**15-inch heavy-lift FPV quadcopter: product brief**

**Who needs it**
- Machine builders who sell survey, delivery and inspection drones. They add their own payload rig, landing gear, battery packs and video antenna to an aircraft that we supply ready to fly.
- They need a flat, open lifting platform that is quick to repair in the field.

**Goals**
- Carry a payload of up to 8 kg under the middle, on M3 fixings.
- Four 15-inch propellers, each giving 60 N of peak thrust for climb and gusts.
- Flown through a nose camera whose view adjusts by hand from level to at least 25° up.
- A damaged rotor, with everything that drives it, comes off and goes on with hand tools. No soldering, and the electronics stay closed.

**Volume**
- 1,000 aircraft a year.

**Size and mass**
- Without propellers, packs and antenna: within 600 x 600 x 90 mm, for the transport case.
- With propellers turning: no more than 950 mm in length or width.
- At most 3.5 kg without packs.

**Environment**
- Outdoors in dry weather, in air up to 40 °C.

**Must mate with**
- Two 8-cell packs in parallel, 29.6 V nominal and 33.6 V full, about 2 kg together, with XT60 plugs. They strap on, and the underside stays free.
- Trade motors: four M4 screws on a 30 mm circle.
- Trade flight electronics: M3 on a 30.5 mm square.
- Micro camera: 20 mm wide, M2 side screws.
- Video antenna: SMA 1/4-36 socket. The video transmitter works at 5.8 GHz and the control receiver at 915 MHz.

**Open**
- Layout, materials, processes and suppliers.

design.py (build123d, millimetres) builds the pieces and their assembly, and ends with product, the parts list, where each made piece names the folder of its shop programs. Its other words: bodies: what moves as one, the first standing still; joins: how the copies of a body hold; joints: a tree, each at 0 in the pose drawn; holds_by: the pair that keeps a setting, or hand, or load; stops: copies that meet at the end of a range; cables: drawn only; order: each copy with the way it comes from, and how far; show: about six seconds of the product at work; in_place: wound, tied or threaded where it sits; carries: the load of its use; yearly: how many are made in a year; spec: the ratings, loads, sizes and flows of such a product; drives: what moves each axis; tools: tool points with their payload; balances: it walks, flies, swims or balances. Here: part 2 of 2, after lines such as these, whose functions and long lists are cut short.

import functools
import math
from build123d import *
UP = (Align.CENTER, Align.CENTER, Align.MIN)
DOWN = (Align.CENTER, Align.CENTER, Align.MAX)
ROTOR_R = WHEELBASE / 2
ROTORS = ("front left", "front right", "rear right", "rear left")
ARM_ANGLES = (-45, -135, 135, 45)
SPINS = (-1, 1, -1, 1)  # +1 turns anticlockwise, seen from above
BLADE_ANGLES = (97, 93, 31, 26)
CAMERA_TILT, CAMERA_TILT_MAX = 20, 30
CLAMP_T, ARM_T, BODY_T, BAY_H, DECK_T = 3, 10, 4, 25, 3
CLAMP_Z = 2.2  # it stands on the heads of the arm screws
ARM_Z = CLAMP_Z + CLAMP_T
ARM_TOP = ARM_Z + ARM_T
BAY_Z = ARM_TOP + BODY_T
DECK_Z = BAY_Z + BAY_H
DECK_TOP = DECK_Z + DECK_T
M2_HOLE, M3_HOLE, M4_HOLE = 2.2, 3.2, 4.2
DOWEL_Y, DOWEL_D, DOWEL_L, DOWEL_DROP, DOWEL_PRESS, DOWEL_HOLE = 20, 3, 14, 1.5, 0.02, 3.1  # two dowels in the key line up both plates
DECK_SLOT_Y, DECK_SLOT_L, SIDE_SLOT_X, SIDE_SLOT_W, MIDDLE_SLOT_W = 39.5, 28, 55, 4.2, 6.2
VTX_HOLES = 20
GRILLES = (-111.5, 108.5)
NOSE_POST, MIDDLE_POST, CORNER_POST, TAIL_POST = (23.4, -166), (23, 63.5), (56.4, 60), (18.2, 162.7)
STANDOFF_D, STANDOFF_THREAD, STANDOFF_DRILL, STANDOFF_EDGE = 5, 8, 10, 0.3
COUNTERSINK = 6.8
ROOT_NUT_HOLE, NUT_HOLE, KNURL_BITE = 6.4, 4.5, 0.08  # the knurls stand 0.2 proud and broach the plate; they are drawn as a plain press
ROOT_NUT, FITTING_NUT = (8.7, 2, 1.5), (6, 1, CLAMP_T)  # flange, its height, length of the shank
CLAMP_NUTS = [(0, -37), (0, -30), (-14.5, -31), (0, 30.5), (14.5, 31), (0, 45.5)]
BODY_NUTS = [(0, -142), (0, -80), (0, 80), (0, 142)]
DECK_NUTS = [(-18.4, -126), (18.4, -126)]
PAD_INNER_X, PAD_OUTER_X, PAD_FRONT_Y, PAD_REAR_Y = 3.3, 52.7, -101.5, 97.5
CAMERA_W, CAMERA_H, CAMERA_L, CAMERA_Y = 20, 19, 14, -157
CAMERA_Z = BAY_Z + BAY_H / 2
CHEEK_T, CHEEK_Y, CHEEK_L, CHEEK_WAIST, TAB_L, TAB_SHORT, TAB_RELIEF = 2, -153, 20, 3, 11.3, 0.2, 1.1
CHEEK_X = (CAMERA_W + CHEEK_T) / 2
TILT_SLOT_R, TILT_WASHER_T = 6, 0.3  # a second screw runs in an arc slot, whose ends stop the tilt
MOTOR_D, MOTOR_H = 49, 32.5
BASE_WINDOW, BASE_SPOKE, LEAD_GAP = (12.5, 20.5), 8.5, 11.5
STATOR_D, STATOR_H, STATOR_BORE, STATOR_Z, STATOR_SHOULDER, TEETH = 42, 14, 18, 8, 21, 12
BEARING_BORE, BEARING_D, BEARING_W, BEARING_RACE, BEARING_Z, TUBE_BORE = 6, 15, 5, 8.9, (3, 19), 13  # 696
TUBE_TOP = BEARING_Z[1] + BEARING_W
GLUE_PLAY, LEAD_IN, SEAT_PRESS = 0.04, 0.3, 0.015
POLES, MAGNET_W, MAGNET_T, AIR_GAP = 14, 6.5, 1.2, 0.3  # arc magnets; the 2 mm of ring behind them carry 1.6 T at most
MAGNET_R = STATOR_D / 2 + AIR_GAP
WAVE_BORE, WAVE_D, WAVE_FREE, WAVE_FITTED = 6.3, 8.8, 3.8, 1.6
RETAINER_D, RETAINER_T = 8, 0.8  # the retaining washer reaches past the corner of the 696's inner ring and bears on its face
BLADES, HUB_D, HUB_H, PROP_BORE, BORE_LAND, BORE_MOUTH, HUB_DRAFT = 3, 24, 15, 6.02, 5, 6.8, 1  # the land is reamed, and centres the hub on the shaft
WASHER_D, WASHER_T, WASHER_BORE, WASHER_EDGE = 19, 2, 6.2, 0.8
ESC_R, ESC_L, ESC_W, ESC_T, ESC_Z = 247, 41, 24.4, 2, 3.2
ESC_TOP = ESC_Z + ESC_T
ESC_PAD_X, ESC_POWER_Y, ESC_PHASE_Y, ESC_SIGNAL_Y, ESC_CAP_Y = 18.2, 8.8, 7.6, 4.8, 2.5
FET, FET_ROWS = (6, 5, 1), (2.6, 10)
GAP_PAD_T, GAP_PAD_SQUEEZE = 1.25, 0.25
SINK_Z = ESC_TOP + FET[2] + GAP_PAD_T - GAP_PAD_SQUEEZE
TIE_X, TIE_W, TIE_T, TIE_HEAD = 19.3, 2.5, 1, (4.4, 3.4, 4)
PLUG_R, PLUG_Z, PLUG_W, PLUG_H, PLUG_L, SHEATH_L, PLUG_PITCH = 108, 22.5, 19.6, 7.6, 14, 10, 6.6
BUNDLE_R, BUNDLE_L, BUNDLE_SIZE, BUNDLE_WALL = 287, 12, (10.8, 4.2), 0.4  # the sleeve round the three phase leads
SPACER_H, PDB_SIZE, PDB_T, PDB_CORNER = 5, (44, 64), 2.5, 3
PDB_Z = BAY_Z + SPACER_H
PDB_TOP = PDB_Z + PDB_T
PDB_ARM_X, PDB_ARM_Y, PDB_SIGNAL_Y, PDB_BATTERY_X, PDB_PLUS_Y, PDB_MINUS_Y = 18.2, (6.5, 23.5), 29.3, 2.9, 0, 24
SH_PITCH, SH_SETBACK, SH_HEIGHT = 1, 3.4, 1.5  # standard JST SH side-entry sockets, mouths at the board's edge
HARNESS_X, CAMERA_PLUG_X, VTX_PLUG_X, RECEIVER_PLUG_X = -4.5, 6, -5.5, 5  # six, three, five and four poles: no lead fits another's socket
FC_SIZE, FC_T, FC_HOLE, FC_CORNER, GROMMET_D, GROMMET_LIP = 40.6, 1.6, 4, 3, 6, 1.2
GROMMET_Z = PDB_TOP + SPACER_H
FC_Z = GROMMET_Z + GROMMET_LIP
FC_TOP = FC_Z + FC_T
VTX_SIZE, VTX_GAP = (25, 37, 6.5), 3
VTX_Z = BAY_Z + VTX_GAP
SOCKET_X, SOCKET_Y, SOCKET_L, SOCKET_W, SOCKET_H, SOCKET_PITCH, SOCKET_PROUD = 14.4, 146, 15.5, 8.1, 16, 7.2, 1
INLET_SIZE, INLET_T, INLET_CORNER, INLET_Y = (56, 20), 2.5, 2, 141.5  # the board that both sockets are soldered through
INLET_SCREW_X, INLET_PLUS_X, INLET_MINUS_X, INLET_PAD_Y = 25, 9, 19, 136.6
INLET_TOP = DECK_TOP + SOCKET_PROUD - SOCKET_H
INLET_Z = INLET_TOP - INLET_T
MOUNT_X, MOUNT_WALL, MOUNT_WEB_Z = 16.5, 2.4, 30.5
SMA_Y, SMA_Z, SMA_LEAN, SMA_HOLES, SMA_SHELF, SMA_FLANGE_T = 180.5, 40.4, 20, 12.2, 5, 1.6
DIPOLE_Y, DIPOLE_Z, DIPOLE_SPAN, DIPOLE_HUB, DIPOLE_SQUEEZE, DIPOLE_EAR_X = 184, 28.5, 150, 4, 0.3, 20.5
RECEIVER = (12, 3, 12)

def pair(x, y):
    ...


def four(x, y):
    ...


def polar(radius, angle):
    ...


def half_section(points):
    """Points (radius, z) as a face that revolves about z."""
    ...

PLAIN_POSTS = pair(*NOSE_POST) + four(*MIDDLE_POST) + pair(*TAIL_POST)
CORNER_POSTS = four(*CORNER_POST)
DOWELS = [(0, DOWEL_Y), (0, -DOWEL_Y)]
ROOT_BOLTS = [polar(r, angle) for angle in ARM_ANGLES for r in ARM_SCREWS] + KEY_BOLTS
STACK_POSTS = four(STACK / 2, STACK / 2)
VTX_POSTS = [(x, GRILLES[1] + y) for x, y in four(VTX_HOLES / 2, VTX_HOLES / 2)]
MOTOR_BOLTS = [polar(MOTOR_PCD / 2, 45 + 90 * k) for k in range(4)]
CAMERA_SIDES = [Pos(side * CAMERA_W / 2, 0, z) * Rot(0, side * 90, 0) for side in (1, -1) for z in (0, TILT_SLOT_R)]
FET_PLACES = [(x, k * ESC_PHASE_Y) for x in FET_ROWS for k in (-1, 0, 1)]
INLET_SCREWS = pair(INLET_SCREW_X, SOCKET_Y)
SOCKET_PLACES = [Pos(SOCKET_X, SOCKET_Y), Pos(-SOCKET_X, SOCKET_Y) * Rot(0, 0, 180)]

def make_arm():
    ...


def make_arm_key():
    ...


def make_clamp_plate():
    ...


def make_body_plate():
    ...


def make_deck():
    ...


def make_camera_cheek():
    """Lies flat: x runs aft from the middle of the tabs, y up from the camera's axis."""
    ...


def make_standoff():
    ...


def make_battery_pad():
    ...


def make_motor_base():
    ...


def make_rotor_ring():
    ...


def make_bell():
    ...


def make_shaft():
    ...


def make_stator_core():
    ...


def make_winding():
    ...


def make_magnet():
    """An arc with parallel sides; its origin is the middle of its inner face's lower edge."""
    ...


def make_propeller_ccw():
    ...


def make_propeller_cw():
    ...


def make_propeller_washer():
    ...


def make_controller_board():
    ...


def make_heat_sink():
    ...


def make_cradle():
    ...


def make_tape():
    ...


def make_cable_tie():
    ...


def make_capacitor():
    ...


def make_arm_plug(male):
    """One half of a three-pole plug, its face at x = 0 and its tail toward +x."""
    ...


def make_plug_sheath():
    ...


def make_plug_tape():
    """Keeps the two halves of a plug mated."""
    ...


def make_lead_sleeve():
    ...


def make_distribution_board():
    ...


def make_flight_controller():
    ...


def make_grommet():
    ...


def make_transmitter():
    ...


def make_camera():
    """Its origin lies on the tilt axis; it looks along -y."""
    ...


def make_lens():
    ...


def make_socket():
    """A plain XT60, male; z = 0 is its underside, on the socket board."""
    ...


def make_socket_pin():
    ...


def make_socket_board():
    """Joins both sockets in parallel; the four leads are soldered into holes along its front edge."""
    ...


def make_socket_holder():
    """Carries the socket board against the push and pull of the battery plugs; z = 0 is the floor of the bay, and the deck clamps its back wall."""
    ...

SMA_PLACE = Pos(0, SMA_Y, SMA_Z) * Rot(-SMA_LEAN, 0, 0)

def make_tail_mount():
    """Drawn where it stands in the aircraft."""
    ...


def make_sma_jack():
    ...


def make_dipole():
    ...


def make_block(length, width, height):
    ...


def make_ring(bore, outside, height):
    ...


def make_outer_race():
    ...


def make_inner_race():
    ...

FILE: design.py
def make_screw(d, length, head):
    """Head: "button" (ISO 7380), "cap" (ISO 4762), "sunk" (ISO 10642) or "pan"."""
    rim = {"button": [(d / 2, 0), (0.95 * d, 0), (0.95 * d, 0.08 * d), (0.86 * d, 0.22 * d), (0.66 * d, 0.42 * d), (0.4 * d, 0.55 * d), (0, 0.55 * d)],
           "cap": [(d / 2, 0), (0.95 * d, 0), (0.95 * d, 0.9 * d), (0.87 * d, d), (0, d)],
           "pan": [(d / 2, 0), (0.9 * d, 0), (0.9 * d, 0.35 * d), (0.55 * d, 0.72 * d), (0, 0.72 * d)],
           "sunk": [(d / 2, -0.62 * d), (1.12 * d, 0), (0, 0)]}[head]
    with BuildPart() as screw:
        revolve(half_section([(0, -length), (0.38 * d, -length), (d / 2, 0.12 * d - length), *rim]), Axis.Z)
        with BuildSketch(Plane.XY.offset(rim[-1][1])):
            RegularPolygon(0.32 * d, 6, major_radius=False)
        extrude(amount=-0.35 * d, mode=Mode.SUBTRACT)
    return screw.part


def make_nut(d, flats, height, collar=0):
    with BuildPart() as nut:
        with BuildSketch():
            RegularPolygon(flats / 2, 6, major_radius=False)
        extrude(amount=height)
        if collar:
            with Locations((0, 0, height)):
                Cone(0.47 * flats, 0.4 * flats, collar, align=UP)
        Hole(d / 2)
    return nut.part


def make_dowel():
    with BuildPart() as dowel:
        Cylinder(DOWEL_D / 2, DOWEL_L, align=UP)
        chamfer(dowel.edges().filter_by(GeomType.CIRCLE), LEAD_IN)
    return dowel.part


def make_press_nut(d, flange, height, depth, hole):
    with BuildPart() as nut:
        Cylinder(flange / 2, height, align=UP)
        Cylinder((hole + KNURL_BITE) / 2, depth, align=DOWN)
        Hole(d / 2)
    return nut.part


# ---------------------------------------------------------------- places
OVER = Rot(180, 0, 0)
ARMS = [Rot(0, 0, angle) for angle in ARM_ANGLES]
MOTORS = [arm * Pos(ROTOR_R, 0, ARM_TOP) for arm in ARMS]
BELLS = [motor * Rot(0, 0, blade - angle) for motor, blade, angle in zip(MOTORS, BLADE_ANGLES, ARM_ANGLES)]
CONTROLLERS = [arm * Pos(ESC_R, 0, ARM_TOP) for arm in ARMS]
PLUGS = [arm * Pos(PLUG_R, 0, PLUG_Z) for arm in ARMS]
CAMERA_PLACE = Pos(0, CAMERA_Y, CAMERA_Z) * Rot(-CAMERA_TILT, 0, 0)
PAD_PLACES = [Pos(0, PAD_FRONT_Y) * Rot(0, 0, 180), Pos(0, PAD_REAR_Y)] + [
    Pos(side * x, y) * Rot(0, 0, side * turn) for x, turn in ((PAD_INNER_X, 90), (PAD_OUTER_X, -90)) for side in (1, -1) for y in (DECK_SLOT_Y, -DECK_SLOT_Y)]

if __name__ == "__main__":
    arm, cheek, standoff, pad = make_arm(), make_camera_cheek(), make_standoff(), make_battery_pad()
    base, core, winding, ring, magnet, bell, shaft = make_motor_base(), make_stator_core(), make_winding(), make_rotor_ring(), make_magnet(), make_bell(), make_shaft()
    outer_race, inner_race = make_outer_race(), make_inner_race()
    prop_washer, prop_nut, retainer = make_propeller_washer(), make_nut(6, 10, 5.2, 1.8), make_ring(M3_HOLE, RETAINER_D, RETAINER_T)
    cradle, board, sink, tape, tie, capacitor = make_cradle(), make_controller_board(), make_heat_sink(), make_tape(), make_cable_tie(), make_capacitor()
    fet, gap_pad = make_block(*FET), make_block(FET_ROWS[1] - FET_ROWS[0] + FET[0], 2 * ESC_PHASE_Y + FET[1], GAP_PAD_T)
    plug_male, plug_female, sheath = make_arm_plug(True), make_arm_plug(False), make_plug_sheath()
    socket, socket_pin, grommet, tilt_washer = make_socket(), make_socket_pin(), make_grommet(), make_ring(M2_HOLE, 5, TILT_WASHER_T)
    root_screw, motor_screw, stack_screw = make_screw(4, 20, "button"), make_screw(4, 14, "button"), make_screw(3, 25, "button")
    floor_screw, deck_screw, sunk_screw, retainer_screw = make_screw(3, 10, "button"), make_screw(3, 8, "button"), make_screw(3, 10, "sunk"), make_screw(3, 6, "button")
    camera_screw, vtx_screw, jack_screw = make_screw(2, 6, "cap"), make_screw(2, 10, "cap"), make_screw(2.2, 6.5, "pan")
    root_nut, fitting_nut = make_press_nut(4, *ROOT_NUT, ROOT_NUT_HOLE), make_press_nut(3, *FITTING_NUT, NUT_HOLE)
    dowel, wave_spring, plug_tape, lead_sleeve = make_dowel(), make_ring(WAVE_BORE, WAVE_D, WAVE_FITTED), make_plug_tape(), make_lead_sleeve()
    spacer, stack_nut, vtx_spacer = make_nut(3, 5.5, SPACER_H), make_nut(3, 5.5, 2.4, 1.6), make_ring(M2_HOLE, 4, VTX_GAP)
    assembly = Compound(children=[
        Pos(0, 0, CLAMP_Z) * make_clamp_plate(),  # Clamp plate-1
        Pos(0, 0, ARM_Z) * make_arm_key(),  # Arm key-1
        *[Pos(x, y, ARM_Z - DOWEL_DROP) * dowel for x, y in DOWELS],  # Key dowel
        *[at * Pos(0, 0, ARM_Z) * arm for at in ARMS],  # Arm
        Pos(0, 0, ARM_TOP) * make_body_plate(),  # Body plate-1
        Pos(0, 0, DECK_Z) * make_deck(),  # Deck-1
        *[Pos(x, y, CLAMP_Z) * OVER * root_screw for x, y in ROOT_BOLTS],  # Root screw
        *[Pos(x, y, BAY_Z) * root_nut for x, y in ROOT_BOLTS],  # Root nut
        *[Pos(x, y, ARM_Z) * fitting_nut for x, y in CLAMP_NUTS],  # Fitting nut
        *[Pos(x, y, BAY_Z) * fitting_nut for x, y in BODY_NUTS],  # Fitting nut
        *[Pos(x, y, DECK_Z) * OVER * fitting_nut for x, y in DECK_NUTS],  # Fitting nut
        *[Pos(x, y, BAY_Z) * standoff for x, y in PLAIN_POSTS + CORNER_POSTS],  # Standoff
        *[Pos(x, y, ARM_TOP) * OVER * floor_screw for x, y in PLAIN_POSTS],  # Floor screw
        *[Pos(x, y, ARM_TOP + COUNTERSINK / 2 - 1.12 * 3) * OVER * sunk_screw for x, y in CORNER_POSTS],  # Corner screw
        *[Pos(x, y, DECK_TOP) * deck_screw for x, y in PLAIN_POSTS + CORNER_POSTS],  # Deck screw
        *[Pos(0, 0, DECK_TOP) * at * pad for at in PAD_PLACES],  # Battery pad
        *[Pos(x - CHEEK_T / 2, CHEEK_Y, CAMERA_Z) * Location(Plane.YZ) * cheek for x in (CHEEK_X, -CHEEK_X)],  # Camera cheek
        CAMERA_PLACE * make_camera(),  # Camera-1
        CAMERA_PLACE * make_lens(),  # Lens-1
        *[CAMERA_PLACE * at * Pos(0, 0, CHEEK_T) * tilt_washer for at in CAMERA_SIDES],  # Tilt washer
        *[CAMERA_PLACE * at * Pos(0, 0, CHEEK_T + TILT_WASHER_T) * camera_screw for at in CAMERA_SIDES],  # Camera screw
        *[at * base for at in MOTORS],  # Motor base
        *[at * core for at in MOTORS],  # Stator core
        *[at * winding for at in MOTORS],  # Winding
        *[at * Pos(0, 0, z) * outer_race for at in MOTORS for z in BEARING_Z],  # Bearing outer ring
        *[at * Pos(0, 0, z) * inner_race for at in BELLS for z in BEARING_Z],  # Bearing inner ring
        *[at * Pos(x, y, -ARM_T) * OVER * motor_screw for at in MOTORS for x, y in MOTOR_BOLTS],  # Motor screw
        *[at * shaft for at in BELLS],  # Shaft
        *[at * Pos(0, 0, TUBE_TOP) * wave_spring for at in BELLS],  # Wave spring
        *[at * bell for at in BELLS],  # Bell
        *[at * ring for at in BELLS],  # Rotor ring
        *[at * Rot(0, 0, 360 / POLES * k) * Pos(MAGNET_R, 0, STATOR_Z) * magnet for at in BELLS for k in range(POLES)],  # Magnet
        *[at * Pos(0, 0, BEARING_Z[0] - RETAINER_T) * retainer for at in BELLS],  # Retaining washer
        *[at * Pos(0, 0, BEARING_Z[0] - RETAINER_T) * OVER * retainer_screw for at in BELLS],  # Retaining screw
        *[at * Pos(0, 0, MOTOR_H) * make_propeller_cw() for at, spin in zip(BELLS, SPINS) if spin < 0],  # Propeller CW
        *[at * Pos(0, 0, MOTOR_H) * make_propeller_ccw() for at, spin in zip(BELLS, SPINS) if spin > 0],  # Propeller CCW
        *[at * Pos(0, 0, MOTOR_H + HUB_H) * prop_washer for at in BELLS],  # Propeller washer
        *[at * Pos(0, 0, MOTOR_H + HUB_H + WASHER_T) * prop_nut for at in BELLS],  # Propeller nut
        *[at * cradle for at in CONTROLLERS],  # Cradle
        *[at * Pos(0, 0, ESC_Z) * board for at in CONTROLLERS],  # Controller board
        *[at * Pos(x, y, z) * fet for at in CONTROLLERS for z in (ESC_TOP, ESC_Z - FET[2]) for x, y in FET_PLACES],  # MOSFET
        *[at * Pos(sum(FET_ROWS) / 2, 0, ESC_TOP + FET[2]) * gap_pad for at in CONTROLLERS],  # Thermal pad
        *[at * Pos(0, 0, SINK_Z) * sink for at in CONTROLLERS],  # Heat sink
        *[at * tape for at in CONTROLLERS],  # Cloth tape
        *[at * capacitor for at in CONTROLLERS],  # Capacitor
        *[at * Pos(x, 0, 0) * tie for at in CONTROLLERS for x in (-TIE_X, TIE_X)],  # Cable tie
        *[at * plug_male for at in PLUGS],  # Arm plug
        *[at * Rot(0, 0, 180) * plug_female for at in PLUGS],  # Arm socket
        *[at * Rot(0, 0, turn) * sheath for at in PLUGS for turn in (0, 180)],  # Plug sheath
        *[at * plug_tape for at in PLUGS],  # Plug tape
        *[at * Pos(BUNDLE_R, 0, ARM_TOP + BUNDLE_SIZE[1] / 2) * lead_sleeve for at in ARMS],  # Lead sleeve
        *[Pos(x, y, ARM_TOP) * OVER * stack_screw for x, y in STACK_POSTS],  # Stack screw
        *[Pos(x, y, z) * spacer for z in (BAY_Z, PDB_TOP) for x, y in STACK_POSTS],  # Stack spacer
        Pos(0, 0, PDB_Z) * make_distribution_board(),  # Distribution board-1
        *[Pos(x, y, GROMMET_Z) * grommet for x, y in STACK_POSTS],  # Grommet
        Pos(0, 0, FC_Z) * make_flight_controller(),  # Flight controller-1
        *[Pos(x, y, FC_TOP + GROMMET_LIP) * stack_nut for x, y in STACK_POSTS],  # Stack nut
        Pos(0, GRILLES[1], VTX_Z) * make_transmitter(),  # Video transmitter-1
        *[Pos(x, y, BAY_Z) * vtx_spacer for x, y in VTX_POSTS],  # Transmitter spacer
        *[Pos(x, y, ARM_TOP) * OVER * vtx_screw for x, y in VTX_POSTS],  # Transmitter screw
        Pos(0, 0, BAY_Z) * make_socket_holder(),  # Socket holder-1
        Pos(0, INLET_Y, INLET_Z) * make_socket_board(),  # Socket board-1
        *[Pos(x, y, INLET_TOP) * jack_screw for x, y in INLET_SCREWS],  # Socket board screw
        *[Pos(0, 0, INLET_TOP) * at * socket for at in SOCKET_PLACES],  # Battery socket
        *[Pos(0, 0, INLET_TOP) * at * Pos(x, y) * socket_pin for at in SOCKET_PLACES for x, y in pair(SOCKET_PITCH / 2, 0)],  # Socket pin
        Location() * make_tail_mount(),  # Tail mount-1
        SMA_PLACE * make_sma_jack(),  # Antenna jack-1
        *[SMA_PLACE * Pos(x, y, SMA_FLANGE_T) * jack_screw for x, y in pair(SMA_HOLES / 2, 0)],  # Jack screw
        Pos(0, DIPOLE_Y, DIPOLE_Z) * Rot(0, 90, 0) * make_dipole(),  # Dipole-1
        Pos(0, TAIL_POST[1] + RECEIVER[1] / 2, MOUNT_WEB_Z + 1) * make_block(*RECEIVER),  # Receiver-1
    ])


# ---------------------------------------------------------------- product
def copies(piece, first, last=None):
    return [f"{piece}-{n}" for n in range(first, (last or first) + 1)]


def share(piece, k, count=1):
    """The copies of a piece that belong to arm k."""
    return copies(piece, k * count + 1, (k + 1) * count)


def made(folder, material, finish):
    return {"folder": folder, "material": material, "finish": finish}


def bought(name, finish, material=None, grams=None, **more):
    return {"bought": name, "finish": finish, **({"material": material, "grams": grams} if material else {}), **more}


def tapped(d, pitch, start, end):
    return {"male": False, "d": d, "pitch": pitch, "from": list(start), "to": list(end)}


def on_arm(k, r, across, z):
    return list((ARMS[k] * Pos(r, across, z)).position)


def lead(d, colour, points, first_body="frame"):
    """A cable through points; at each it heads from the point before to the point after."""
    spots = [Vector(*p) for p in points]
    steps = [(b - a).normalized() for a, b in zip(spots, spots[1:])]
    ways = [steps[0], *[(a + b).normalized() for a, b in zip(steps, steps[1:])], steps[-1]]
    return {"d": d, "finish": colour, "through": [[first_body if n == 0 else "frame", list(p), list(way)] for n, (p, way) in enumerate(zip(spots, ways))]}


# At full thrust the two centre plates see 110 MPa even if the arm roots slip, and a strap pulled with 100 N puts 120 MPa in a deck rail.
FRAME_STOCK, ARM_FINISH, PLATE_FINISH = "aluminium 7075-T6", "#303133 anodised aluminium", "#38393b anodised aluminium"
PRINTED = "PA12"
BLACK, ANODISED, BLACKENED = "#18181a plastic", "#151517 anodised aluminium", "blackened steel"
RED_WIRE, BLACK_WIRE, THIN_WIRE, VIDEO_WIRE = "#d8232a rubber", "black rubber", "#9a9a9a rubber", "#d8b820 rubber"
STATOR = "wound stator 4214, 12 slots, 380 rpm/V, 33.6 V 60 A 1760 W"
ARM_PLUG = "MR60 three-pole plug pair with sheaths, 60 A peak"
XT60 = "XT60-M male socket with solder cups, 60 A lasting, 120 A peak"
CAMERA = "analogue FPV camera 1500 TVL, 2.1 mm lens, brass M2 inserts, 5 V 0.6 W"
PROPELLERS = ("Propeller CW-1", "Propeller CCW-1", "Propeller CW-2", "Propeller CCW-2")
BATTERY_WIRE, ARM_WIRE, PHASE_WIRE, SIGNAL_WIRE, RIBBON_WIRE, COAX = 4.2, 3.6, 3.2, 1.2, 0.9, 1.8  # 12, 14, 14, 26 and 28 AWG; RG178


def rotor_copies(k):
    singles = ("Shaft", "Wave spring", "Bell", "Rotor ring", "Retaining washer", "Retaining screw", "Propeller washer", "Propeller nut")
    return [f"{piece}-{k + 1}" for piece in singles] + share("Magnet", k, POLES) + share("Bearing inner ring", k, 2) + [PROPELLERS[k]]


def threadlocked(screws, nuts):
    return [[screw, nut, "glue"] for screw, nut in zip(screws, nuts)]  # medium-strength threadlocker, which a hexagon key undoes

def arm_joins(k):
    n = k + 1
    return [[f"Bell-{n}", f"Shaft-{n}", "press"], [f"Rotor ring-{n}", f"Bell-{n}", "glue"], [f"Stator core-{n}", f"Motor base-{n}", "glue"],
            *[[copy, f"Rotor ring-{n}", "glue"] for copy in share("Magnet", k, POLES)],
            *[[copy, f"Motor base-{n}", "press"] for copy in share("Bearing outer ring", k, 2)],
            *[[copy, f"Controller board-{n}", "solder"] for copy in share("MOSFET", k, 2 * len(FET_PLACES)) + [f"Capacitor-{n}"]],
            *threadlocked([f"Retaining screw-{n}", *share("Motor screw", k, 4)], [f"Shaft-{n}", *[f"Motor base-{n}"] * 4]),
            [f"Capacitor-{n}", f"Cradle-{n}", "glue"],  # bedded in silicone, so that its leads don't shake off
            [f"Thermal pad-{n}", f"Heat sink-{n}", "glue"],
            [f"Heat sink-{n}", f"Controller board-{n}", "glue"],  # heat-conducting epoxy under its rails keeps the gap pad squeezed
            [f"Controller board-{n}", f"Cradle-{n}", "glue"],  # bedded in silicone on both ledges; the tape only covers them
            *[[f"Plug tape-{n}", f"{piece}-{n}", "glue"] for piece in ("Arm plug", "Arm socket")],
            *[[f"Cloth tape-{n}", f"{piece}-{n}", "glue"] for piece in ("Heat sink", "Controller board", "Cradle")],
            *[[copy, f"{piece}-{n}", "tie"] for copy in share("Cable tie", k, 2) for piece in ("Arm", "Cradle")]]


def put(names, way=(0, 0, 1), travel=30):
    return {"put": [names] if isinstance(names, str) else names, "from": list(way), "travel": travel}


BELOW = (0, 0, -1)


def arm_steps(k):
    """One arm, built aside with its motor and its controller. It slides between the plates until it stops in the key, and its two screws go in at once."""
    n, rings = k + 1, list(zip(share("Bearing outer ring", k, 2), share("Bearing inner ring", k, 2)))
    return [
        {"group": f"rotor {n}", "steps": [{"put": [f"Rotor ring-{n}"]}, put(f"Bell-{n}"), put(share("Magnet", k, POLES), BELOW), put(f"Shaft-{n}", BELOW, 60)]},
        {"group": f"motor {n}", "steps": [{"put": [f"Motor base-{n}"]}, put(list(rings[0]), BELOW), put(list(rings[1])), put([f"Stator core-{n}", f"Winding-{n}"]),
                                          put(f"Wave spring-{n}"), put(f"@rotor {n}", travel=40), put(f"Retaining washer-{n}", BELOW), put(f"Retaining screw-{n}", BELOW)]},
        {"group": f"controller {n}", "steps": [{"put": [f"Controller board-{n}"]}, put(share("MOSFET", 2 * k, len(FET_PLACES))), put(share("MOSFET", 2 * k + 1, len(FET_PLACES)), BELOW),
                                               put(f"Capacitor-{n}"), put(f"Thermal pad-{n}"), put(f"Heat sink-{n}"), put(f"Cradle-{n}", BELOW), {"put": [f"Cloth tape-{n}"], "in_place": "wound"}]},
        {"group": f"arm {n}", "steps": [{"put": [f"Arm-{n}"]}, put(f"@motor {n}"), put(share("Motor screw", k, 4), BELOW), put(f"@controller {n}"),
                                        {"put": share("Cable tie", k, 2), "in_place": "tied"}, {"put": [f"Lead sleeve-{n}"], "in_place": "threaded"}]},
        put(f"@arm {n}", (*polar(1, ARM_ANGLES[k]), 0), 90), put(share("Root screw", k, 2), BELOW),
    ]


def arm_cables(k):
    """Distribution board to plug, plug to controller, controller to motor. Plus runs on the clockwise side of each arm."""
    sx, sy = (math.copysign(1, v) for v in polar(1, ARM_ANGLES[k]))
    hand, inner, outer, pad_z = sx * sy, PLUG_R - PLUG_L / 2, PLUG_R + PLUG_L / 2, ARM_TOP + ESC_TOP
    at = functools.partial(on_arm, k)
    cables = []
    for side, colour in ((-1, RED_WIRE), (1, BLACK_WIRE)):
        y, z, lane = PDB_ARM_Y[side == hand], PDB_TOP + ARM_WIRE / 2, side * PLUG_PITCH
        cables.append(lead(ARM_WIRE, colour, [(sx * PDB_ARM_X, sy * y, z), (sx * (PDB_ARM_X + 6), sy * (y + 6.5), z), at(56, side * 7.5, z - 1.5), at(78, side * 7.5, PLUG_Z),
                                              at(inner - SHEATH_L, lane, PLUG_Z), at(inner, lane, PLUG_Z)]))
        z, lane_out = pad_z + ARM_WIRE / 2, side * ESC_POWER_Y
        cables.append(lead(ARM_WIRE, colour, [at(outer, lane, PLUG_Z), at(outer + SHEATH_L + 2, lane, PLUG_Z), at(150, side * 3.2, ARM_TOP + 3), at(180, side * 3.2, ARM_TOP + 2.5),
                                              at(203, side * 8.4, z - 1), at(220, lane_out, z), at(ESC_R - ESC_PAD_X, lane_out, z)]))
    z = PDB_TOP + SIGNAL_WIRE / 2
    cables.append(lead(SIGNAL_WIRE, THIN_WIRE, [(sx * PDB_ARM_X, sy * PDB_SIGNAL_Y, z), (sx * (PDB_ARM_X + 4), sy * (PDB_SIGNAL_Y + 1.5), z + 3.6), at(48, hand * 2, z + 5), at(66, -hand * 1.5, z),
                                                at(82, -hand * 2, PLUG_Z), at(inner - SHEATH_L, 0, PLUG_Z), at(inner, 0, PLUG_Z)]))
    z = pad_z + SIGNAL_WIRE / 2
    cables.append(lead(SIGNAL_WIRE, THIN_WIRE, [at(outer, 0, PLUG_Z), at(outer + SHEATH_L + 2, 0, PLUG_Z), at(150, 0, ARM_TOP + 4), at(180, 0.5, ARM_TOP + 5), at(194, 4.2, z + 3.5), at(204, 6.7, z + 4.2),
                                                at(218, 6.8, z + 4), at(225, 6.8, z + 3.2), at(ESC_R - ESC_PAD_X, ESC_SIGNAL_Y, z)]))
    z, low, joint = pad_z + PHASE_WIRE / 2, ARM_TOP + BUNDLE_SIZE[1] / 2, ROTOR_R - sum(BASE_WINDOW) / 2 - 1.5
    for side in (-1, 0, 1):
        cables.append(lead(PHASE_WIRE, BLACK_WIRE, [at(ESC_R + ESC_PAD_X, side * ESC_PHASE_Y, z), at(270, side * ESC_PHASE_Y, z - 0.2), at(278, side * 5.4, z - 2.4),
                                                    *[at(r, side * 3.3, low) for r in (BUNDLE_R - 1, BUNDLE_R + 3, joint)]]))
    return cables


def ribbon(colours, points, first_body="frame"):
    """Thin wires side by side, at the pitch of their plug."""
    return [lead(RIBBON_WIRE, colour, [(x + (k - (len(colours) - 1) / 2) * SH_PITCH, y, z) for x, y, z in points], first_body) for k, colour in enumerate(colours)]


def battery_cables():
    """Soldered to both boards on the bench. The plus leads reach the distribution board from below, in lanes clear of the minus pads; the minus leads reach it from above."""
    start, over, under = INLET_TOP + BATTERY_WIRE / 2, PDB_TOP + BATTERY_WIRE / 2, PDB_Z - BATTERY_WIRE / 2
    plus, minus, pad, lane = INLET_PLUS_X, INLET_MINUS_X, PDB_BATTERY_X, 9.3
    return [
        *[lead(BATTERY_WIRE, RED_WIRE, [(s * plus, INLET_PAD_Y, start), (s * plus, 126, start), (s * 10, 108, 33.5), (s * 10, 86, 31.5), (s * lane, 60, 25), (s * lane, 38, under),
                                        (s * lane, 18, under), (s * 7, 8, under), (s * pad, PDB_PLUS_Y, under)]) for s in (1, -1)],
        lead(BATTERY_WIRE, BLACK_WIRE, [(-minus, INLET_PAD_Y, start), (-minus, 126, start), (-minus, 108, 32.5), (-16, 80, 31), (-10, 55, 30), (-pad - 0.5, 36, over), (-pad, PDB_MINUS_Y, over)]),
        lead(BATTERY_WIRE, BLACK_WIRE, [(minus, INLET_PAD_Y, start), (27, 136.8, start), (35.5, 132, start - 0.5), (40.2, 121, 32), (40.5, 105, 30), (38, 86, 30), (30.5, 64, 32), (18, 50, 31),
                                        (pad + 3.5, 38, over + 0.5), (pad, PDB_MINUS_Y, over)]),
    ]


def signal_cables():
    mouth, z, low_mouth, low_z = FC_SIZE / 2 - 1, FC_TOP + SH_HEIGHT, PDB_SIZE[1] / 2 - 1, PDB_TOP + SH_HEIGHT
    vtx_y, vtx_z = GRILLES[1], VTX_Z + 2.5
    camera = [tuple((CAMERA_PLACE * Pos(3, CAMERA_L / 2 + y, 3)).position) for y in (0, 6)]
    jack = [tuple((SMA_PLACE * Pos(0, 0, z)).position) for z in (-8, -3)]
    loop = [(HARNESS_X, y - low_mouth - 5, rise + (low_z + z) / 2) for y, rise in (polar((z - low_z) / 2 + 1, angle) for angle in range(255, 104, -50))]
    return [
        *ribbon([THIN_WIRE, THIN_WIRE, RED_WIRE, BLACK_WIRE, THIN_WIRE, THIN_WIRE], [(HARNESS_X, -low_mouth, low_z), *loop, (HARNESS_X, -low_mouth, z), (HARNESS_X, -mouth, z)]),
        *ribbon([RED_WIRE, BLACK_WIRE, VIDEO_WIRE], [*camera, (5, -120, 24), *[(CAMERA_PLUG_X, *spot) for spot in ((-80, 27), (-45, z - 1), (-28, z), (-mouth, z))]], "camera"),
        *ribbon([BLACK_WIRE, THIN_WIRE, VIDEO_WIRE, BLACK_WIRE, RED_WIRE], [(VTX_PLUG_X, mouth, z), (VTX_PLUG_X, 30, z), (-2, 50, z - 1), (0, 72, 28), (0, 82, vtx_z), (0, vtx_y - VTX_SIZE[1] / 2, vtx_z)]),
        *ribbon([THIN_WIRE, THIN_WIRE, BLACK_WIRE, RED_WIRE], [(RECEIVER_PLUG_X, mouth, z), (RECEIVER_PLUG_X, 30, z), (4, 60, 39), (1, 100, 36), (0, 124, 34), (0, 140, 33.5), (0, 152, 33.2), (0, 157, 30.3), (0, 161, 28.2),
                                                                (0, TAIL_POST[1] + RECEIVER[1] / 2, MOUNT_WEB_Z + 1)]),
        lead(COAX, "#8a5a2b rubber", [(0, vtx_y + VTX_SIZE[1] / 2 + 3, vtx_z), (0, 138, vtx_z), (0, 155, 24), (0, 166, 24), (0, 174.5, 27.5), *jack]),
        lead(SIGNAL_WIRE, BLACK_WIRE, [(-4, TAIL_POST[1] + RECEIVER[1], 34), (-4, 170, 33), (-4, 177, 29.5), (-4, DIPOLE_Y - DIPOLE_HUB / 2, DIPOLE_Z)]),
    ]


THRUST = 60  # newtons, each rotor at its current limit
PAYLOAD = 8  # kilograms, at most

product = {
    "name": "15-inch heavy-lift FPV quadcopter",
    "yearly": 1000,
    "pieces": {
        "Arm": made("arm", FRAME_STOCK, ARM_FINISH),
        "Arm key": made("arm_key", FRAME_STOCK, ARM_FINISH),
        "Clamp plate": made("clamp_plate", FRAME_STOCK, PLATE_FINISH),
        "Body plate": made("body_plate", FRAME_STOCK, PLATE_FINISH),
        "Deck": made("deck", FRAME_STOCK, "#444547 anodised aluminium"),
        "Camera cheek": made("camera_cheek", FRAME_STOCK, PLATE_FINISH),
        "Standoff": {**made("standoff", "aluminium 6061-T6", ANODISED), "threads": [tapped(3, 0.5, (0, 0, 0), (0, 0, STANDOFF_THREAD)), tapped(3, 0.5, (0, 0, BAY_H), (0, 0, BAY_H - STANDOFF_THREAD))]},
        "Battery pad": made("battery_pad", "rubber EPDM", "#262628 rubber"),
        "Motor base": made("motor_base", "aluminium 6061-T6", ANODISED),
        "Bell": made("bell", "aluminium 6061-T6", ANODISED),
        "Rotor ring": made("rotor_ring", "mild steel S235", "#202022 paint"),
        "Shaft": made("shaft", "stainless steel 420", "stainless steel"),
        "Propeller CW": made("propeller_cw", "PA6-GF30", "#2f3032 plastic"),
        "Propeller CCW": made("propeller_ccw", "PA6-GF30", "#2f3032 plastic"),
        "Propeller washer": made("propeller_washer", "aluminium 6061-T6", ANODISED),
        "Cradle": made("cradle", "PA6", BLACK),
        "Heat sink": made("heat_sink", "aluminium 6063-T6", ANODISED),
        "Controller board": made("controller_board", "FR4", BLACK),
        "Distribution board": made("distribution_board", "FR4", BLACK),
        "Flight controller": made("flight_controller", "FR4", BLACK),
        "Socket board": made("socket_board", "FR4", BLACK),
        "Socket holder": made("socket_holder", PRINTED, BLACK),
        "Tail mount": made("tail_mount", PRINTED, BLACK),
        "Stator core": bought(STATOR, "#4a5a50 paint", "electrical steel M270-35A", 70),
        "Winding": bought(STATOR, "copper", "copper", 62),
        "Magnet": bought(f"arc magnet NdFeB N48SH, {STATOR_H} x {MAGNET_W} x {MAGNET_T}, inner radius {MAGNET_R:g}", "nickel", "steel", 0.82),
        "Bearing outer ring": bought("BEARING 696", "steel"),  # 696ZZ, greased; its balls, cage and shields are drawn as part of the outer ring
        "Bearing inner ring": bought("BEARING 696", "steel"),
        "Wave spring": bought(f"crest-to-crest wave spring {WAVE_BORE} x {WAVE_D}, five turns, free length {WAVE_FREE}, 8 N/mm", "stainless steel", "stainless spring steel 301", 0.2),
        "Key dowel": bought(f"ISO2338 {DOWEL_D}x{DOWEL_L}", "steel"),
        "Retaining washer": bought(f"plain washer M3, NF E 25-514 series M, {M3_HOLE} x {RETAINER_D} x {RETAINER_T}", "zinc steel", "steel", 0.27),
        "Retaining screw": bought("ISO7380 M3x6", BLACKENED),
        "Propeller nut": bought("ISO7040 M6", BLACKENED),
        "Motor screw": bought("ISO7380 M4x14", BLACKENED),
        "Root screw": bought("ISO7380 M4x20", BLACKENED),
        "Root nut": bought("broaching nut KF2-M4, knurled shank for a 6.4 hole", "zinc steel", "steel", 0.9, threads=[tapped(4, 0.7, (0, 0, ROOT_NUT[1]), (0, 0, -ROOT_NUT[2]))]),
        "Fitting nut": bought("press nut M3, knurled shank 4.5 x 3", "stainless steel", "stainless steel 304", 0.4, threads=[tapped(3, 0.5, (0, 0, FITTING_NUT[1]), (0, 0, -FITTING_NUT[2]))]),
        "Floor screw": bought("ISO7380 M3x10", BLACKENED),
        "Corner screw": bought("ISO10642 M3x10", BLACKENED),
        "Deck screw": bought("ISO7380 M3x8", BLACKENED),
        "Stack screw": bought("ISO7380 M3x25", BLACKENED),
        "Stack spacer": bought("nylon hexagon spacer M3 x 5, tapped through", BLACK, "PA6", 0.1, threads=[tapped(3, 0.5, (0, 0, 0), (0, 0, SPACER_H))]),
        "Grommet": bought("flight controller damping grommet M3", "#3060b0 rubber", "silicone", 0.1),
        "Stack nut": bought("ISO10511 M3", "zinc steel"),
        "MOSFET": bought("MOSFET CSD18540Q5B, 60 V 100 A, 5 x 6", BLACK, "bakelite", 0.1),
        "Thermal pad": bought("thermal gap pad 1.25 mm, self-adhesive, 6 W/mK", "#7f9fc0 rubber", "rubber", 0.8),
        "Cloth tape": bought("acetate cloth tape 32 mm, two turns", "#222224 fabric", "fabric", 0.8),
        "Plug tape": bought("acetate cloth tape 13 mm, two turns", "#222224 fabric", "fabric", 0.3),
        "Lead sleeve": bought("heat-shrink sleeve 9.5 x 12", "black rubber", "TPE", 0.2),
        # A loaded hover sends up to 16 A of ripple through it: 2.6 W, which the propeller's wash carries off at about 25 K over the air
        "Capacitor": bought("polymer aluminium capacitor 470 uF 63 V, 10 milliohm, 125 C, 12.5 x 20", "#e4e4e6 plastic", "aluminium", 3.8),
        "Cable tie": bought("cable tie 2.5 x 100", BLACK, "PA6", 0.3),
        "Arm plug": bought(ARM_PLUG, "#28282a plastic", "PA6", 4.5),
        "Arm socket": bought(ARM_PLUG, "#28282a plastic", "PA6", 4.5),
        "Plug sheath": bought(ARM_PLUG, "#45484d plastic", "PA6", 0.8),
        "Battery socket": bought(XT60, "#f0b818 plastic", "PA6", 2),
        "Socket pin": bought(XT60, "gold", "brass C360", 1.3),
        "Camera": bought(CAMERA, BLACK, "ABS", 8, threads=[tapped(2, 0.4, at.position, (at * Pos(0, 0, -5)).position) for at in CAMERA_SIDES]),
        "Lens": bought(CAMERA, "#303848 plastic", "glass", 1),
        "Tilt washer": bought("NYLON M2", BLACK),
        "Camera screw": bought("ISO4762 M2x6", BLACKENED),
        "Video transmitter": bought("video transmitter 5.8 GHz 2.5 W with heat sink, 7 to 28 V, MMCX", ANODISED, "aluminium", 19,
                                    threads=[tapped(2, 0.4, (x, y, 0), (x, y, VTX_SIZE[2] - 1.5)) for x, y in four(VTX_HOLES / 2, VTX_HOLES / 2)]),
        "Transmitter spacer": bought("nylon spacer 2.2 x 4 x 3", BLACK, "PA6", 0.03),
        "Transmitter screw": bought("ISO4762 M2x10", BLACKENED),
        "Antenna jack": bought("SMA jack 1/4-36 with two-hole flange, on an MMCX pigtail", "gold", "brass C360", 3),
        "Socket board screw": bought("TAPPING 2.2x6.5", "zinc steel"),
        "Jack screw": bought("TAPPING 2.2x6.5", "brass"),
        "Dipole": bought("T dipole antenna 915 MHz", BLACK, "TPE", 3.4),
        "Receiver": bought("radio receiver 915 MHz, 5 V 0.5 W", "#203828 plastic", "FR4", 0.6),
    },
    "bodies": {"frame": [], **{f"{name} rotor": rotor_copies(k) for k, name in enumerate(ROTORS)}, "camera": ["Camera-1", "Lens-1", *copies("Camera screw", 1, 4), *copies("Tilt washer", 1, 4)]},
    "joins": [
        *[join for k in range(4) for join in arm_joins(k)],
        *[[copy, "Body plate-1", "press"] for copy in copies("Root nut", 1, 10) + copies("Fitting nut", 7, 10)],
        *[[copy, "Clamp plate-1", "press"] for copy in copies("Fitting nut", 1, 6)],
        *[[copy, "Deck-1", "press"] for copy in copies("Fitting nut", 11, 12)],
        *[[copy, "Deck-1", "glue"] for copy in copies("Battery pad", 1, len(PAD_PLACES))],
        *threadlocked(copies("Root screw", 1, 10), copies("Root nut", 1, 10)),
        *threadlocked(copies("Floor screw", 1, 8) + copies("Corner screw", 1, 4) + copies("Deck screw", 1, 12), copies("Standoff", 1, 12) * 2),
        *threadlocked(copies("Camera screw", 1, 4) + copies("Transmitter screw", 1, 4), ["Camera-1"] * 4 + ["Video transmitter-1"] * 4),
        *[[copy, "Arm key-1", "press"] for copy in copies("Key dowel", 1, 2)],
        *[[copy, "Socket board-1", "solder"] for copy in copies("Socket pin", 1, 4)],
        *[[piece, post, "press"] for piece in ("Socket holder-1", "Tail mount-1") for post in copies("Standoff", 7, 8)],
        ["Receiver-1", "Tail mount-1", "glue"],  # double-sided foam tape
        ["Dipole-1", "Tail mount-1", "snap"],
    ],
    "joints": [
        *[{"name": name, "type": "hinge", "on": "frame", "moves": f"{name} rotor", "at": on_arm(k, ROTOR_R, 0, ARM_TOP + STATOR_Z), "axis": [0, 0, 1]} for k, name in enumerate(ROTORS)],
        {"name": "camera tilt", "type": "hinge", "on": "frame", "moves": "camera", "at": [0, CAMERA_Y, CAMERA_Z], "axis": [-1, 0, 0],
         "range": [-CAMERA_TILT, CAMERA_TILT_MAX - CAMERA_TILT], "holds_by": ["Camera cheek-1", "Camera-1"]},
    ],
    "stops": [{"joint": "camera tilt", "at": tilt - CAMERA_TILT, "between": ["Camera screw-2", "Camera cheek-1"]} for tilt in (0, CAMERA_TILT_MAX)],
    # 380 rpm/V gives 0.025 N m/A: 1.0 N m at 40 A, 1.5 N m at 60 A, and 11,250 rpm at 29.6 V.
    # The propeller takes 0.8 N m at 5,900 rpm in a hover with the full payload, 1.2 N m at 7,300 rpm (48 N), and 1.5 N m at 8,200 rpm (60 N), where the controller's limit holds it.
    "drives": [{"joint": name, "by": [f"Stator core-{k + 1}", f"Rotor ring-{k + 1}"], "rated": 1.0, "peak": 1.5, "speed": 67500, "brake": False} for k, name in enumerate(ROTORS)],
    "tools": [{"on": "Clamp plate-1", "at": [0, 0, CLAMP_Z], "payload_kg": PAYLOAD}],
    "balances": True,
    # The two battery packs, their straps and the video antenna are fitted by the pilot; the packs stand here as a load on the deck
    "carries": [{"on": ["Clamp plate-1"], "newtons": PAYLOAD * 9.81}, {"on": ["Deck-1"], "newtons": 20}],
    # Battery rail: two 8-cell packs in parallel, 29.6 V (33.6 full), 80 A at rated load, 240 A at most in bursts; XT60 sockets, socket board, 12 AWG, distribution board.
    # Each motor: distribution board, 14 AWG and MR60 plug, its 80 A controller, three phase leads. Back-EMF gives the rotor's angle: no encoder, no brake.
    # Current: each controller measures it on its shunts, holds the winding to 60 A, and opens its bridge at 100 A (a fouled propeller).
    # Throttle: flight controller, six-wire harness (with the battery rail, 1 A), distribution board, the middle pole of each arm plug; amperes and temperature return on the same wire, for the pilot's display.
    # 9 V 2 A rail, flight controller: video transmitter, five wires (supply, ground, video, control, signal ground); its coaxial pigtail ends at the SMA jack.
    # 5 V 2 A rail, flight controller: camera, three wires, plugged at both ends; receiver, four wires, with its dipole's coaxial lead.
    # 3.3 V 0.5 A rail, on the flight controller: processor, inertial sensor, barometer, log memory.
    # Fuses: 2 A in the flight controller's feed. The motor rail has none, as on all such aircraft; each controller guards its own branch, and a diode clips spikes at 58 V, under the capacitors' 63.
    # Stop: the handset's arming switch, or loss of signal, cuts all four throttles; pulling both battery plugs isolates the aircraft.
    "cables": [cable for k in range(4) for cable in arm_cables(k)] + battery_cables() + signal_cables(),
    "order": [
        {"put": ["Body plate-1"]}, put(copies("Root nut", 1, 10) + copies("Fitting nut", 7, 10)), put(copies("Standoff", 1, 12)), put(copies("Floor screw", 1, 8) + copies("Corner screw", 1, 4), BELOW),
        put(copies("Stack screw", 1, 4), BELOW), put(copies("Stack spacer", 1, 4)),
        # The body lies upside down on its standoffs. The key's two screws stay half a turn loose until the last arm is in.
        {"group": "key", "steps": [{"put": ["Arm key-1"]}, put(copies("Key dowel", 1, 2))]},
        {"group": "clamp", "steps": [{"put": ["Clamp plate-1"]}, put(copies("Fitting nut", 1, 6))]},
        put("@key", BELOW), put("@clamp", BELOW), put(copies("Root screw", 9, 10), BELOW),
        *[step for k in range(4) for step in arm_steps(k)],
        {"group": "flight controller", "steps": [{"put": ["Flight controller-1"]}, put(copies("Grommet", 1, 4))]},
        {"group": "camera", "steps": [{"put": ["Camera-1", "Lens-1"]}, *[
            put(share(piece, k, count), (side, 0, 0)) for k, side in enumerate((1, -1)) for piece, count in (("Camera cheek", 1), ("Tilt washer", 2), ("Camera screw", 2))]]},
        {"group": "tail", "steps": [{"put": ["Tail mount-1"]}, put("Receiver-1"), put("Dipole-1", BELOW), put("Antenna jack-1", (0, *polar(1, 90 - SMA_LEAN))), put(copies("Jack screw", 1, 2), (0, *polar(1, 90 - SMA_LEAN)))]},
        {"group": "sockets", "steps": [{"put": ["Socket board-1"]}, *[put([f"Battery socket-{k + 1}", *share("Socket pin", k, 2)]) for k in range(2)]]},
        put(copies("Transmitter spacer", 1, 4)), put("Video transmitter-1"), put(copies("Transmitter screw", 1, 4), BELOW), put("Socket holder-1"),
        # The battery harness comes whole: both boards drop in from above, with their leads on.
        put("Distribution board-1"), put("@sockets"), put(copies("Socket board screw", 1, 2)),
        put(copies("Stack spacer", 5, 8)), put("@flight controller"), put(copies("Stack nut", 1, 4)), put("@camera"), put("@tail"),
        *[put([f"Arm plug-{k + 1}", f"Arm socket-{k + 1}", *share("Plug sheath", k, 2)]) for k in range(4)], {"put": copies("Plug tape", 1, 4), "in_place": "wound"},
        {"group": "deck", "steps": [{"put": ["Deck-1"]}, put(copies("Fitting nut", 11, 12), BELOW)]},
        put("@deck"), put(copies("Deck screw", 1, 12)), put(copies("Battery pad", 1, len(PAD_PLACES))),
        # Rotors (with putty in the bell) and propellers (by sanding the heavy blade) are balanced to G6.3 before they are fitted.
        put(list(PROPELLERS)), put(copies("Propeller washer", 1, 4)), put(copies("Propeller nut", 1, 4)),
    ],
    "show": [
        {"move": {"camera tilt": -CAMERA_TILT}, "seconds": 0.8},
        {"move": {name: 360 * spin for name, spin in zip(ROTORS, SPINS)}, "seconds": 1.4},
        {"move": {**{name: 2160 * spin for name, spin in zip(ROTORS, SPINS)}, "camera tilt": CAMERA_TILT_MAX - CAMERA_TILT}, "seconds": 2.8, "steady": True},
        {"move": {**{name: 2520 * spin for name, spin in zip(ROTORS, SPINS)}, "camera tilt": 0}, "seconds": 1.2},
    ],
    "spec": {
        "grams": 2960,
        "volts": 29.6,
        "mates": [["Arm-1", "PCD 30"], ["Body plate-1", "holes 30.5"]],
        "loads": [{"on": f"Motor base-{k + 1}", "newtons": THRUST, "way": [0, 0, 1], "at": on_arm(k, ROTOR_R, 0, ARM_TOP)} for k in range(4)],
    },
}
